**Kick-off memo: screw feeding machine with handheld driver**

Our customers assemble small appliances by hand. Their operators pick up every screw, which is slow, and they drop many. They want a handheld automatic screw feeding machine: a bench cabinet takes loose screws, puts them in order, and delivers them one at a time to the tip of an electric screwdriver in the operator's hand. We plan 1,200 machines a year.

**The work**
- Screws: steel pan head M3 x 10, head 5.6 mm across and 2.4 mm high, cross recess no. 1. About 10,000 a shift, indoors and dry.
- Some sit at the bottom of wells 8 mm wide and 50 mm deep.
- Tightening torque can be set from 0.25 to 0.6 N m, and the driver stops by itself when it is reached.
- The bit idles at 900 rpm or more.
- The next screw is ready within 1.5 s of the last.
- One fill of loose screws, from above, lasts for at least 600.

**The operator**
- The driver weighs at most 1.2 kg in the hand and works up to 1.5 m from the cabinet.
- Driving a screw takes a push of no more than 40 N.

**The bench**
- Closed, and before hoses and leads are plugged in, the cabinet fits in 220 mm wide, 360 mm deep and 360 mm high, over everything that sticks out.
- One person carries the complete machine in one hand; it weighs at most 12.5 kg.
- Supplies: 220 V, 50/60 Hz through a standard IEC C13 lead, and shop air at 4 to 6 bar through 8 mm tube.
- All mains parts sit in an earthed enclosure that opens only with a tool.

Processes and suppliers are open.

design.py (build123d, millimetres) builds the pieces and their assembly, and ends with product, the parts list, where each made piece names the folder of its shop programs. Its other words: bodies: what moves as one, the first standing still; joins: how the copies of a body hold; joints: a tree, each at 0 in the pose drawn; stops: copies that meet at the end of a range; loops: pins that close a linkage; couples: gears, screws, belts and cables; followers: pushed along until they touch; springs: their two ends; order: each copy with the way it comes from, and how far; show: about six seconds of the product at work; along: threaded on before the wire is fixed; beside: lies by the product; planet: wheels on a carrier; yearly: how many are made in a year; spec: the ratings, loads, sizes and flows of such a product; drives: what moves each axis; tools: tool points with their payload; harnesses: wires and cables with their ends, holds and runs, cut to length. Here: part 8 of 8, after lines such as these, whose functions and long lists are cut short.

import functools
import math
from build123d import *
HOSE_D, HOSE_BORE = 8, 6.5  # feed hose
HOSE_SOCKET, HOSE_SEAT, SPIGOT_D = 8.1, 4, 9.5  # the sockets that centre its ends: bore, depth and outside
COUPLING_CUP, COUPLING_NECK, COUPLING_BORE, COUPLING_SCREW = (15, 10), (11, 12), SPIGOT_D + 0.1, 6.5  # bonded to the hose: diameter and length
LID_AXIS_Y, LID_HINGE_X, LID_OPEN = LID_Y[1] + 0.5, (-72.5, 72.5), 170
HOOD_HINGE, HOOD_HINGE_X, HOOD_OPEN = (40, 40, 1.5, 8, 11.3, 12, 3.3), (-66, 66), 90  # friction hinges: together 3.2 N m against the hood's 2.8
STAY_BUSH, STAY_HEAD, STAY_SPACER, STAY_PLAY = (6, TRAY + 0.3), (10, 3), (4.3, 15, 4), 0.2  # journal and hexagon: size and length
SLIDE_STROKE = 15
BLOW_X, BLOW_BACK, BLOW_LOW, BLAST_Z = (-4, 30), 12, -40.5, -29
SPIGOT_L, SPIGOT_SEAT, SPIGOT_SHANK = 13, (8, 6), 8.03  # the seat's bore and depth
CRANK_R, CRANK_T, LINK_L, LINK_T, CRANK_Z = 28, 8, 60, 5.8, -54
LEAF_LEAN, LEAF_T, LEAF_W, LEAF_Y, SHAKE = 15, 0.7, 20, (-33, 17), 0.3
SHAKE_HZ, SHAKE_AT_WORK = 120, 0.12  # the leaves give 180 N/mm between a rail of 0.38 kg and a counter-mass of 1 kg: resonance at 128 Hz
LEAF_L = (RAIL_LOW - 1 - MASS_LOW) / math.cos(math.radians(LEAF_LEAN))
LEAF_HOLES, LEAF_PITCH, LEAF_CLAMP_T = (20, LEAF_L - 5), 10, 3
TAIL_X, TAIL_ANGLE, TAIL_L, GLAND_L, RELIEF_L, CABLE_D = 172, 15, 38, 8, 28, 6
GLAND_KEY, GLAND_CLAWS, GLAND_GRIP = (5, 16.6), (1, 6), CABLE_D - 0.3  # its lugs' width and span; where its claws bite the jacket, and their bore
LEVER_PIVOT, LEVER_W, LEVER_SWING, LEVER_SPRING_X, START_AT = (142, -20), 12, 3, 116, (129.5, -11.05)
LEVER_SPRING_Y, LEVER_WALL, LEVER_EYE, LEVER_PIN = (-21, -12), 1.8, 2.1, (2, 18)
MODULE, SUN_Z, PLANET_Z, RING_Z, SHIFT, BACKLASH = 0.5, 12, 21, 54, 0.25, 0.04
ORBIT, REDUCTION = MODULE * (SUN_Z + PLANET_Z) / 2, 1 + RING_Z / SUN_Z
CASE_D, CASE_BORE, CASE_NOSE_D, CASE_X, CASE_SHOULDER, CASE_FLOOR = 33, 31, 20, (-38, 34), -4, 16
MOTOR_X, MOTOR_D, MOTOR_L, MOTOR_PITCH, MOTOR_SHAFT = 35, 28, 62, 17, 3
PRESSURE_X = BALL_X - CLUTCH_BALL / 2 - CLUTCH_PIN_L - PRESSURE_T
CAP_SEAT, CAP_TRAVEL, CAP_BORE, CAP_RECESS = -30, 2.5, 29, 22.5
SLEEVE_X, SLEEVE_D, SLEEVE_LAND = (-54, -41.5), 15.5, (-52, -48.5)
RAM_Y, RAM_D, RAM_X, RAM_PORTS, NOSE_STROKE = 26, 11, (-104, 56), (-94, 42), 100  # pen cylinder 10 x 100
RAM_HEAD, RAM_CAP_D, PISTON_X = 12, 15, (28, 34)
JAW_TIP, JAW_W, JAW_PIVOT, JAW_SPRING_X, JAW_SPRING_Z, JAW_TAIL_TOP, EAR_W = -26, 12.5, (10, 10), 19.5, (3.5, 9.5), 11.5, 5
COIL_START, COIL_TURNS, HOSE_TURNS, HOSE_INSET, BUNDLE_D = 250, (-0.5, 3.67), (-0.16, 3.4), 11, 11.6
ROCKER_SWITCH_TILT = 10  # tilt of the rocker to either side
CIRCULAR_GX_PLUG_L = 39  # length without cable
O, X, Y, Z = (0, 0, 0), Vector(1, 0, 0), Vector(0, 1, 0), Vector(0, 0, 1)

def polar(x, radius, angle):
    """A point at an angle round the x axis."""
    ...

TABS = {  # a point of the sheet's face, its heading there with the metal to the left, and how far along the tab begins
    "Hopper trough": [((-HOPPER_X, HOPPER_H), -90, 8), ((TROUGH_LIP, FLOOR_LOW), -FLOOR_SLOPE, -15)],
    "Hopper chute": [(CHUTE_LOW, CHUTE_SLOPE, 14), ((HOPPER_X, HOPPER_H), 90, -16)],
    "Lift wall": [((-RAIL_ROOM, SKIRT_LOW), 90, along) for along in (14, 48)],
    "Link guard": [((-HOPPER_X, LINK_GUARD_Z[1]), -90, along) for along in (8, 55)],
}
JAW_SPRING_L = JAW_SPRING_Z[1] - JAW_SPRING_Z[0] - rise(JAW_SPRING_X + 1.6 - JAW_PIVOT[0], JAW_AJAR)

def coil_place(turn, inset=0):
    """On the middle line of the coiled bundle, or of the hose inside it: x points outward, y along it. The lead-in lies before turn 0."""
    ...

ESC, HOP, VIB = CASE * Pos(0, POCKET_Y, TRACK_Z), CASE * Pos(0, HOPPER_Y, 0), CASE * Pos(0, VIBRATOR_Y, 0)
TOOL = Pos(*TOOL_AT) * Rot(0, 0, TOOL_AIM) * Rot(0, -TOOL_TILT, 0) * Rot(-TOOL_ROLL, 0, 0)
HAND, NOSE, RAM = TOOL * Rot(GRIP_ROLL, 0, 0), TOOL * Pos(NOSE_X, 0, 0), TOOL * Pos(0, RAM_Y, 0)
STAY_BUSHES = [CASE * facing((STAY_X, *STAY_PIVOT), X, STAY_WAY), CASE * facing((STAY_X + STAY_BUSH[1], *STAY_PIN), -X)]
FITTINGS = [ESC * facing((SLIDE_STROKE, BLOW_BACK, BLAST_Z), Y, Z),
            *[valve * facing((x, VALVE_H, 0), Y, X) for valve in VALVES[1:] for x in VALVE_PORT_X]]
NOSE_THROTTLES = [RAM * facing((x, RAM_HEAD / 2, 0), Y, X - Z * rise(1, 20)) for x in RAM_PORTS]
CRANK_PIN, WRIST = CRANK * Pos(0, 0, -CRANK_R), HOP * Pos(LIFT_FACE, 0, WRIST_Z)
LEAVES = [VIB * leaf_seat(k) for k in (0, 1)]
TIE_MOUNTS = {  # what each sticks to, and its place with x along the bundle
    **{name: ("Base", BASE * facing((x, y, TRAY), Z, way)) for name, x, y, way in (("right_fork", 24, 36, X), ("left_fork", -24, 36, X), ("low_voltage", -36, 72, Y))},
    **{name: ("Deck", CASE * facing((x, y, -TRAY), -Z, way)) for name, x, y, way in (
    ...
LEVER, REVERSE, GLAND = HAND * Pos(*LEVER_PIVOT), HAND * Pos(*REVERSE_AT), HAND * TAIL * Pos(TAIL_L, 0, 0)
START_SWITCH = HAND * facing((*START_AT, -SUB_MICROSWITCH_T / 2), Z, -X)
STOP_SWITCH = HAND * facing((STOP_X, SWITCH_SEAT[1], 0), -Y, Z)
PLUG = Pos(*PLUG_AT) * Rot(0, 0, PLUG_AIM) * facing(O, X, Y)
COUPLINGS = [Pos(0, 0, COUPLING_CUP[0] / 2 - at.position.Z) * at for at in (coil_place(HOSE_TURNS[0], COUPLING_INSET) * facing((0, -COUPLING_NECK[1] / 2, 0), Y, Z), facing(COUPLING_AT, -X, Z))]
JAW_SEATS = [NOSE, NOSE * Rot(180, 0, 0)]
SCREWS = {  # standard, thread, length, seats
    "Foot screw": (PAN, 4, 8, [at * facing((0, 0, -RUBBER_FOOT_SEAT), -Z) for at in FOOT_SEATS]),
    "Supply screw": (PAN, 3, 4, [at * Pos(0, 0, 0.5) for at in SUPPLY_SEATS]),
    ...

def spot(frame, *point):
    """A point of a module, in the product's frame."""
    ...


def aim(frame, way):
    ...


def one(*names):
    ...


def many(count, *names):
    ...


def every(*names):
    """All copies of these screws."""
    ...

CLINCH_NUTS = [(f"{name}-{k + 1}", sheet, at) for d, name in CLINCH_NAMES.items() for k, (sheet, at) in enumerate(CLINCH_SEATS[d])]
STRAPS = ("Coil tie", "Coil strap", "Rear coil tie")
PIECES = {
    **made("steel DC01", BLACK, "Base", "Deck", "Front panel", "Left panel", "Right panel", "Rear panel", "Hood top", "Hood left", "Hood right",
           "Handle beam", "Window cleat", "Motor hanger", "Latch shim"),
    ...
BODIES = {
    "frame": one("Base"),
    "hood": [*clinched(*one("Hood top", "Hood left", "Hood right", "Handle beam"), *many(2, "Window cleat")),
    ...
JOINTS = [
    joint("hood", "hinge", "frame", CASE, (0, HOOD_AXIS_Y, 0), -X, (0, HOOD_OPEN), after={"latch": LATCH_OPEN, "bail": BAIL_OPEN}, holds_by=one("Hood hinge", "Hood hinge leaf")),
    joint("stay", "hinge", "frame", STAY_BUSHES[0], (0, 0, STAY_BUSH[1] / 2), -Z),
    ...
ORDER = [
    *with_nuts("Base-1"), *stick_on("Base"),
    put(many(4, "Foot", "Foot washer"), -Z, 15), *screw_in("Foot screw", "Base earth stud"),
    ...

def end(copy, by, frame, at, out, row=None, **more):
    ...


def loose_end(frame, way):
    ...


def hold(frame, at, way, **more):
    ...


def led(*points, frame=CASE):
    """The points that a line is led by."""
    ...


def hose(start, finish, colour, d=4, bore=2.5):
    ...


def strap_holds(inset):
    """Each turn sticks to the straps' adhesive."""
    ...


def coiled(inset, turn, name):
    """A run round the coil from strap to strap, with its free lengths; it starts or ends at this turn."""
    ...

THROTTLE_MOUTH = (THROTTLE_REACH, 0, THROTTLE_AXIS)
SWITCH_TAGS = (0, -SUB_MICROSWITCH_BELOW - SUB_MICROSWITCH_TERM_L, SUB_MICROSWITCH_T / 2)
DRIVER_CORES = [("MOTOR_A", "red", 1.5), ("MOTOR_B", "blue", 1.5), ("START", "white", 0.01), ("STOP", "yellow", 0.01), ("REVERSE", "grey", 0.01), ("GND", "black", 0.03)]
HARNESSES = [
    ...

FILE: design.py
    {"name": "Feed hose",  # it lies unplugged, as delivered; at work its couplings are locked on Outlet spigot and Inlet tube
     "ends": {name: loose_end(at * Pos(0, 0, -HOSE_SEAT), Z) for name, at in zip(("nose", "spigot"), COUPLINGS)},
     "holds": {**strap_holds(HOSE_INSET), **{f"neck {k + 1}": hold(at, (0, 0, COUPLING_NECK[1] / 2), Z, by="glue", on=f"Hose coupling-{k + 1}") for k, at in enumerate(COUPLINGS)}},
     "runs": [["nose", HOSE_SEAT + COUPLING_NECK[1] / 2, *coiled(HOSE_INSET, HOSE_TURNS[0], "neck 1"),
               335, [282, 255, 52], [235, 272, 30], [170, 274, 6], [137, 226, 4.5], "neck 2", HOSE_SEAT + COUPLING_NECK[1] / 2, "spigot"]],
     "cables": [hose("nose", "spigot", "clear", HOSE_D, HOSE_BORE)]},
    {"name": "Driver lines", "after": "Strain relief-1",  # at work the plug is in Driver socket, and the open hose ends are in the air ports
     "ends": {"jacket": hold(GLAND, (-14, 0, 0), -X, by="strip"),
              "motor": end("Driver motor-1", "solder", HAND, (MOTOR_X + MOTOR_L + 4, 0, 0), X, Z, pitch=20),
              "start": end("Microswitch tags-1", "solder", START_SWITCH, SWITCH_TAGS, -Y, X, pitch=5.08),
              "stop": end("Microswitch tags-2", "solder", STOP_SWITCH, SWITCH_TAGS, -Y, X, pitch=5.08),
              "reverse": end("Reverse switch-1", "solder", REVERSE, (0, -7, 0), -Y, X, pitch=3),
              "plug": end("Driver plug-1", "lead", PLUG, (0, 0, CIRCULAR_GX_PLUG_L), Z),
              "nose out": end("Rear nose throttle-1", "fitting", NOSE_THROTTLES[1], THROTTLE_MOUTH, X),
              "nose back": end("Front nose throttle-1", "fitting", NOSE_THROTTLES[0], THROTTLE_MOUTH, X),
              "port out": loose_end(Pos(144, 120, 2.5), Y), "port back": loose_end(Pos(112, 125, 2.5), Y)},
     "holds": {"gland": hold(GLAND, (sum(GLAND_CLAWS) / 2, 0, 0), X, by="Cable gland-1"),
               "relief": hold(GLAND, (GLAND_L + RELIEF_L / 2, 0, 0), X, by="Strain relief-1"),
               "tape": hold(HAND, (MOTOR_X + MOTOR_L - 20, -MOTOR_D / 2 - 0.9, 0), -X, by="tape", on="Driver motor-1"),
               "cap": hold(RAM, polar(RAM_PORTS[1] + 6, RAM_CAP_D / 2 + 2.1, -72), X, by="tape", on="Nose cylinder cap-1"),
               "hose tie": hold(GLAND, polar(GLAND_L + 8, 11, -75), X, tie="Strain relief-1"),
               "pair": hold(TOOL, (125, 27, -17), X), "tail": hold(Pos(324, 250, 22) * Rot(0, 0, 10), O, Y),
               "sleeve": hold(Pos(272, 316, 20) * Rot(0, 0, 72), O, Y), **strap_holds(0), "last": hold(coil_place(COIL_TURNS[1]), O, Y)},
     "runs": [{"via": ["jacket", 102, *led((172, 0, 9), (150, 2, 12), (120, 0, 5), frame=HAND), "motor"], "cover": "twisted"},
              ["jacket", 75, *led((172, 0, -1), (150, 0, -1), frame=HAND), "start"],
              ["jacket", 48, *led((172, 1, 2), frame=HAND), "reverse"],
              ["jacket", 134, *led((172, 0, -6), (150, -1, -8), (108, -1, -8), (100, -8, -3), (94, -15.3, 0), frame=HAND), "tape", 75, *led((40, -15.5, 0), (30, -16.8, 0), (17, -16.8, 0), frame=HAND), "stop"],
              ["jacket", 17.5, "gland", 18.5, "relief", 76, "tail"],
              ["nose out", 75, "pair"], ["nose back", 131, *led((-45, 42, -13), (2, 36, -13), frame=TOOL), "cap", 78, "pair"],
              {"via": ["pair", 107, *led((170, 24, -19), frame=TOOL), "hose tie", 77, "tail"], "cover": "clear ties"},
              {"via": ["tail", 90, [307, 292, 22], "sleeve"], "cover": "sleeve"},
              {"via": ["sleeve", 76, *coiled(0, COIL_TURNS[1], "last")], "cover": "clear spiral"},
              ["last", 166, [138, 230, 64], [152, 205, 50], [166, 195, 22], "plug"],
              ["last", 208, [120, 210, 58], [126, 162, 28], "port out"], ["last", 202, [114, 210, 54], [112, 165, 26], "port back"]],
     "wires": [["MOTOR_A", "jacket.1", "motor.1", "AWG24 red", 1.5], ["MOTOR_B", "jacket.2", "motor.2", "AWG24 blue", 1.5],
               ["START", "jacket.3", "start.2", "AWG30 PTFE white", 0.01], ["STOP", "jacket.4", "stop.3", "AWG30 PTFE yellow", 0.01], ["REVERSE", "jacket.5", "reverse.1", "AWG30 PTFE grey", 0.01],
               *[["GND", a, b, "AWG30 PTFE black", 0.03] for a, b in (("jacket.6", "reverse.2"), ("reverse.2", "start.1"), ("start.1", "stop.1"))]],
     "cables": [{"kind": "grey 6x0.25 flexible cable", "d": CABLE_D, "from": "jacket", "to": "plug",
                 "cores": [[net, str(k + 1), str(k + 1), colour, amps] for k, (net, colour, amps) in enumerate(DRIVER_CORES)]},
                hose("nose out", "port out", "clear"), hose("nose back", "port back", "clear")]},
]

# Thread locker holds the screws that shake, turn or keep a setting, each in its piece or nut.
LOCKED = {"Lower leaf screw": "Vibrator base", "Core screw": "Vibrator base", "Upper leaf screw": "Rail carrier", "Armature screw": "Armature", "Rail screw": "Right rail",
          "Post screw": "Right rail", "Hold-down screw": "Hold-down post", "Crank set screw": "Crank", "Crank pin": "Crank", "Wrist pin": "Lift plate",
          "Brush set screw": "Brush holder", "Rod button": "Slide piston", "Slide stop screw": "Sensor cheek", "Driver motor screw": "Driver motor", "Stay pivot screw": "Stay bush",
          "Spine screw": "Vibrator base", "Counterweight screw": "Vibrator spine", "Plate set screw": "Motor plate", "Stop switch screw": "Gear case",
          "Saddle screw": "Driver clamp", "Cylinder cap screw": "Nose cylinder cap", "Inlet set screw": "Nose holder", "Tappet screw": "Start lever"}  # in ABS, locking varnish
LOCKED_PAIRS = [("Guide screw", "Guide nut", 8), ("Catch screw", "Catch nut", 2), ("Jaw pivot screw", "Jaw pivot nut", 2), ("Jaw spring screw", "Jaw", 2)]

product = {
    "name": "Handheld automatic screw feeding machine",
    "yearly": 1200,
    "pieces": PIECES,
    "bodies": BODIES,
    "joins": [
        *[[*one(wall, sheet), "weld"] for wall in ("Hopper front", "Hopper rear") for sheet in TABS],
        *[[*one(*pair), "glue"] for pair in (("Warning label", "Front panel"), ("Legend label", "Front panel"), ("Rating label", "Left panel"), ("Serial label", "Left panel"),
                                             ("Bristle strip", "Brush holder"), ("Coil bobbin", "Magnet core"))],
        *[[f"Tie mount-{k + 1}", f"{carrier}-1", "glue"] for k, (carrier, _) in enumerate(TIE_MOUNTS.values())],
        [*one("Sun pinion", "Driver motor shaft"), "glue"],
        [*one("Magnet coil", "Coil bobbin"), "linked"],
        [*one("Display", "Control board"), "solder"],
        [*one("Mains inlet", "Rear panel"), "snap"],
        [*one("Mains switch", "Front panel"), "snap"],
        [*one("Cap stop ring", "Gear case"), "snap"],
        *[[*one(*pair), "press"] for pair in (("Outlet spigot", "Blow block"), ("Planet carrier", "Spindle"))],
        # Parts of bought units, held as their makers hold them; the collars can be pushed in, and the throttles swivel
        [*one("Lamp lens", "Lamp"), "glue"],
        *[[*one(*pair), "press"] for pair in (("Socket insert", "Driver socket"), ("Socket pins", "Socket insert"))],
        *[[collar, port, "press"] for collar, port in zip(one("Black port collar", "White port collar"), many(2, "Air port"))],
        *[[body, stem, "press"] for body, stem in zip(many(2, "Slide throttle") + one("Front nose throttle", "Rear nose throttle", "Blast throttle"),
                                                     many(2, "Slide throttle stem", "Nose throttle stem") + one("Blast throttle stem"))],
        *[[nut, sheet, "press"] for nut, sheet, _ in CLINCH_NUTS],  # they go in before the powder coat
        *[[insert, "Lid-1", "press"] for insert in many(4, "Lid insert")],
        *[[screw, f"{piece}-1", "glue"] for name, piece in LOCKED.items() for screw in (every(name) if name in SCREWS else one(name))],
        *[[f"{screw}-{k + 1}", f"{nut}-{k + 1}", "glue"] for screw, nut, count in LOCKED_PAIRS for k in range(count)],
        ["Stay pin screw-1", "Stay bush-2", "glue"],
        *[[pin, "Planet carrier-1", "press"] for pin in many(3, "Planet pin")],
        *[[ring, "Gear case-1", "press"] for ring in many(2, "Bearing outer ring")],
        ["Bearing inner ring-1", "Spindle-1", "press"], ["Bearing inner ring-2", "Spindle-1", "glue"],  # the rear one slides on, with retaining compound
    ],
    "joints": JOINTS,
    "loops": [{"between": ["link", "lift"], "at": spot(WRIST, *O), "axis": list(X)},
              {"between": ["stay", "hood"], "type": "slot", "at": spot(STAY_BUSHES[1], 0, 0, STAY_BUSH[1] / 2), "axis": list(X), "along": aim(STAY_BUSHES[0], X)}],
    "couples": [
        {"follows": "rotor", "drive": "spindle", "ratio": REDUCTION, "between": one("Sun pinion", "Planet"), "planet": True},
        *[{"follows": f"planet {k}", "drive": "spindle", "ratio": -RING_Z / PLANET_Z, "between": [f"Planet-{k}", "Ring gear-1"], "planet": True} for k in (1, 2, 3)],
    ],

    "followers": [
        *[{"joint": f"jaw {k}", "between": [f"Jaw-{k}", "Bit-1"], "toward": -1} for k in (1, 2)],
        {"joint": "bail", "between": one("Latch bail", "Catch plate") + every("Catch screw"), "toward": -1},
        {"joint": "clutch lift", "between": one("Clutch ball", "Clutch cam"), "toward": -1},
        {"joint": "start switch", "between": one("Microswitch plunger", "Tappet screw"), "toward": -1},
        {"joint": "stop switch", "between": ["Microswitch plunger-2", "Pressure ring-1"], "toward": -1},
    ],
    "springs": [
        *[{"copy": f"Leaf spring-{k + 1}", "from": ["frame", spot(at, 0, LEAF_T / 2, LEAF_HOLES[0] - 5)], "to": ["rail", spot(at, 0, LEAF_T / 2, LEAF_L)]} for k, at in enumerate(LEAVES)],
        *[{"copy": f"Jaw spring-{k + 1}", "from": ["nose", spot(at, JAW_SPRING_X, 0, JAW_SPRING_Z[0])], "to": [f"jaw {k + 1}", spot(at, JAW_SPRING_X, 0, JAW_SPRING_Z[0] + JAW_SPRING_L)]}
          for k, at in enumerate(JAW_SEATS)],
        {"copy": "Clutch spring-1", "from": ["torque cap", spot(HAND, CAP_SEAT, 0, 0)], "to": ["clutch lift", spot(HAND, PRESSURE_X, 0, 0)]},
        {"copy": "Chuck spring-1", "from": ["chuck sleeve", spot(HAND, SLEEVE_LAND[1], 0, 0)], "to": ["spindle", spot(HAND, CASE_X[0] - 2, 0, 0)]},
        {"copy": "Lever spring-1", "from": ["start lever", spot(HAND, LEVER_SPRING_X, LEVER_SPRING_Y[0], 0)], "to": ["frame", spot(HAND, LEVER_SPRING_X, LEVER_SPRING_Y[1], 0)]},
    ],
    "stops": [
        {"joint": "hood", "at": 0, "between": one("Hood left", "Deck")},
        {"joint": "hood", "at": HOOD_OPEN, "between": ["Stay bush-2", "Hood stay-1"]},
        {"joint": "lid", "at": 0, "between": one("Lid", "Hood top")},
        {"joint": "lid", "at": LID_OPEN, "between": one("Lid screw", "Strip screw")},
        {"joint": "slide", "at": 0, "between": one("Slide piston", "Slide cylinder")},
        {"joint": "slide", "at": SLIDE_STROKE, "between": one("Notched slide", "Slide stop screw")},
        {"joint": "nose", "at": 0, "between": one("Nose piston", "Nose cylinder cap")},
        {"joint": "nose", "at": NOSE_STROKE, "between": one("Nose piston", "Nose cylinder")},
        {"joint": "torque cap", "at": -360 * CAP_TRAVEL, "between": one("Torque cap", "Cap stop ring")},
        {"joint": "torque cap", "at": 360 * CAP_TRAVEL, "between": one("Torque cap", "Gear case")},
        {"joint": "start lever", "at": 0, "between": one("Start lever", "Upper housing")},  # the lugs rest on both halves, and so does the tip when pressed
        {"joint": "chuck sleeve", "at": 0, "between": one("Chuck sleeve", "Snap ring")},
        {"joint": "chuck sleeve", "at": CASE_X[0] - SLEEVE_X[1], "between": one("Chuck sleeve", "Bearing outer ring")},
    ],
    "drives": [  # the cylinders: rated at 4 bar, peak at 6
        {"joint": "crank", "by": one("Lift gearbox", "Lift motor shaft"), "rated": 0.5, "peak": 1, "speed": 180, "brake": True},
        {"joint": "brush", "by": one("Brush motor", "Brush motor shaft"), "rated": 0.03, "peak": 0.12, "speed": 600},
        {"joint": "rail", "by": one("Magnet coil", "Armature"), "rated": 4, "peak": 17, "speed": round(math.tau * SHAKE_HZ * SHAKE_AT_WORK)},  # the swinging part of the pull, and a pulse's crest
        {"joint": "slide", "by": one("Slide cylinder", "Slide piston"), "rated": 45, "peak": 67, "speed": 150},
        {"joint": "nose", "by": one("Nose cylinder", "Nose piston"), "rated": 31, "peak": 47, "speed": 300},
        {"joint": "spindle", "by": one("Driver motor", "Driver motor shaft"), "rated": 0.25, "peak": 0.84, "speed": 5670},  # peak at the board's limit of 4 A; speed idle
    ],
    "tools": [{"on": "Jaw seat-1", "at": spot(NOSE, JAW_TIP, 0, 0), "payload_kg": 0.005}],
    "harnesses": HARNESSES,
    "order": ORDER,
    "show": [
        {"move": {"rocker": 2 * ROCKER_SWITCH_TILT, "lid": 110}, "seconds": 0.8},
        {"move": {"crank": 360, "brush": 1080}, "seconds": 2, "steady": True},
        {"move": {"nose": NOSE_STROKE, "slide": SLIDE_STROKE, "rail": SHAKE}, "seconds": 0.8},
        {"move": {"slide": 0, "rail": 0}, "seconds": 0.5},
        {"move": {"start lever": LEVER_SWING}, "seconds": 0.2},
        {"move": {"nose": 0, "spindle": 1800}, "seconds": 1.5, "steady": True},
        {"move": {"start lever": 0, "lid": 0}, "seconds": 0.7},
    ],
    "beside": one("Driver clamp", *STRAPS),
    "spec": {
        "grams": 11000,
        "volts": 220, "watts": 108,  # the power supply's rating
        "loads": [{"on": "Handle-1", "newtons": 110, "way": list(Z)}],  # carried by its handle
        "flows": [{"of": "air", "bar": 6, "in": spot(FITTINGS[0], 0, 0, 4), "out": spot(ESC, SLIDE_STROKE, 0, BLOW_LOW - SPIGOT_L + 2), "bore": 2}],
        "work": [{"drive": "crank", "by": "motor", "out": "lift", "travel": 2 * CRANK_R, "newtons": 5, "rated": 500}],
        "mates": [["Filter regulator-1", "push-in 8"], ["Air port-1", "push-in 4"], ["Air port-2", "push-in 4"]],
    },
}
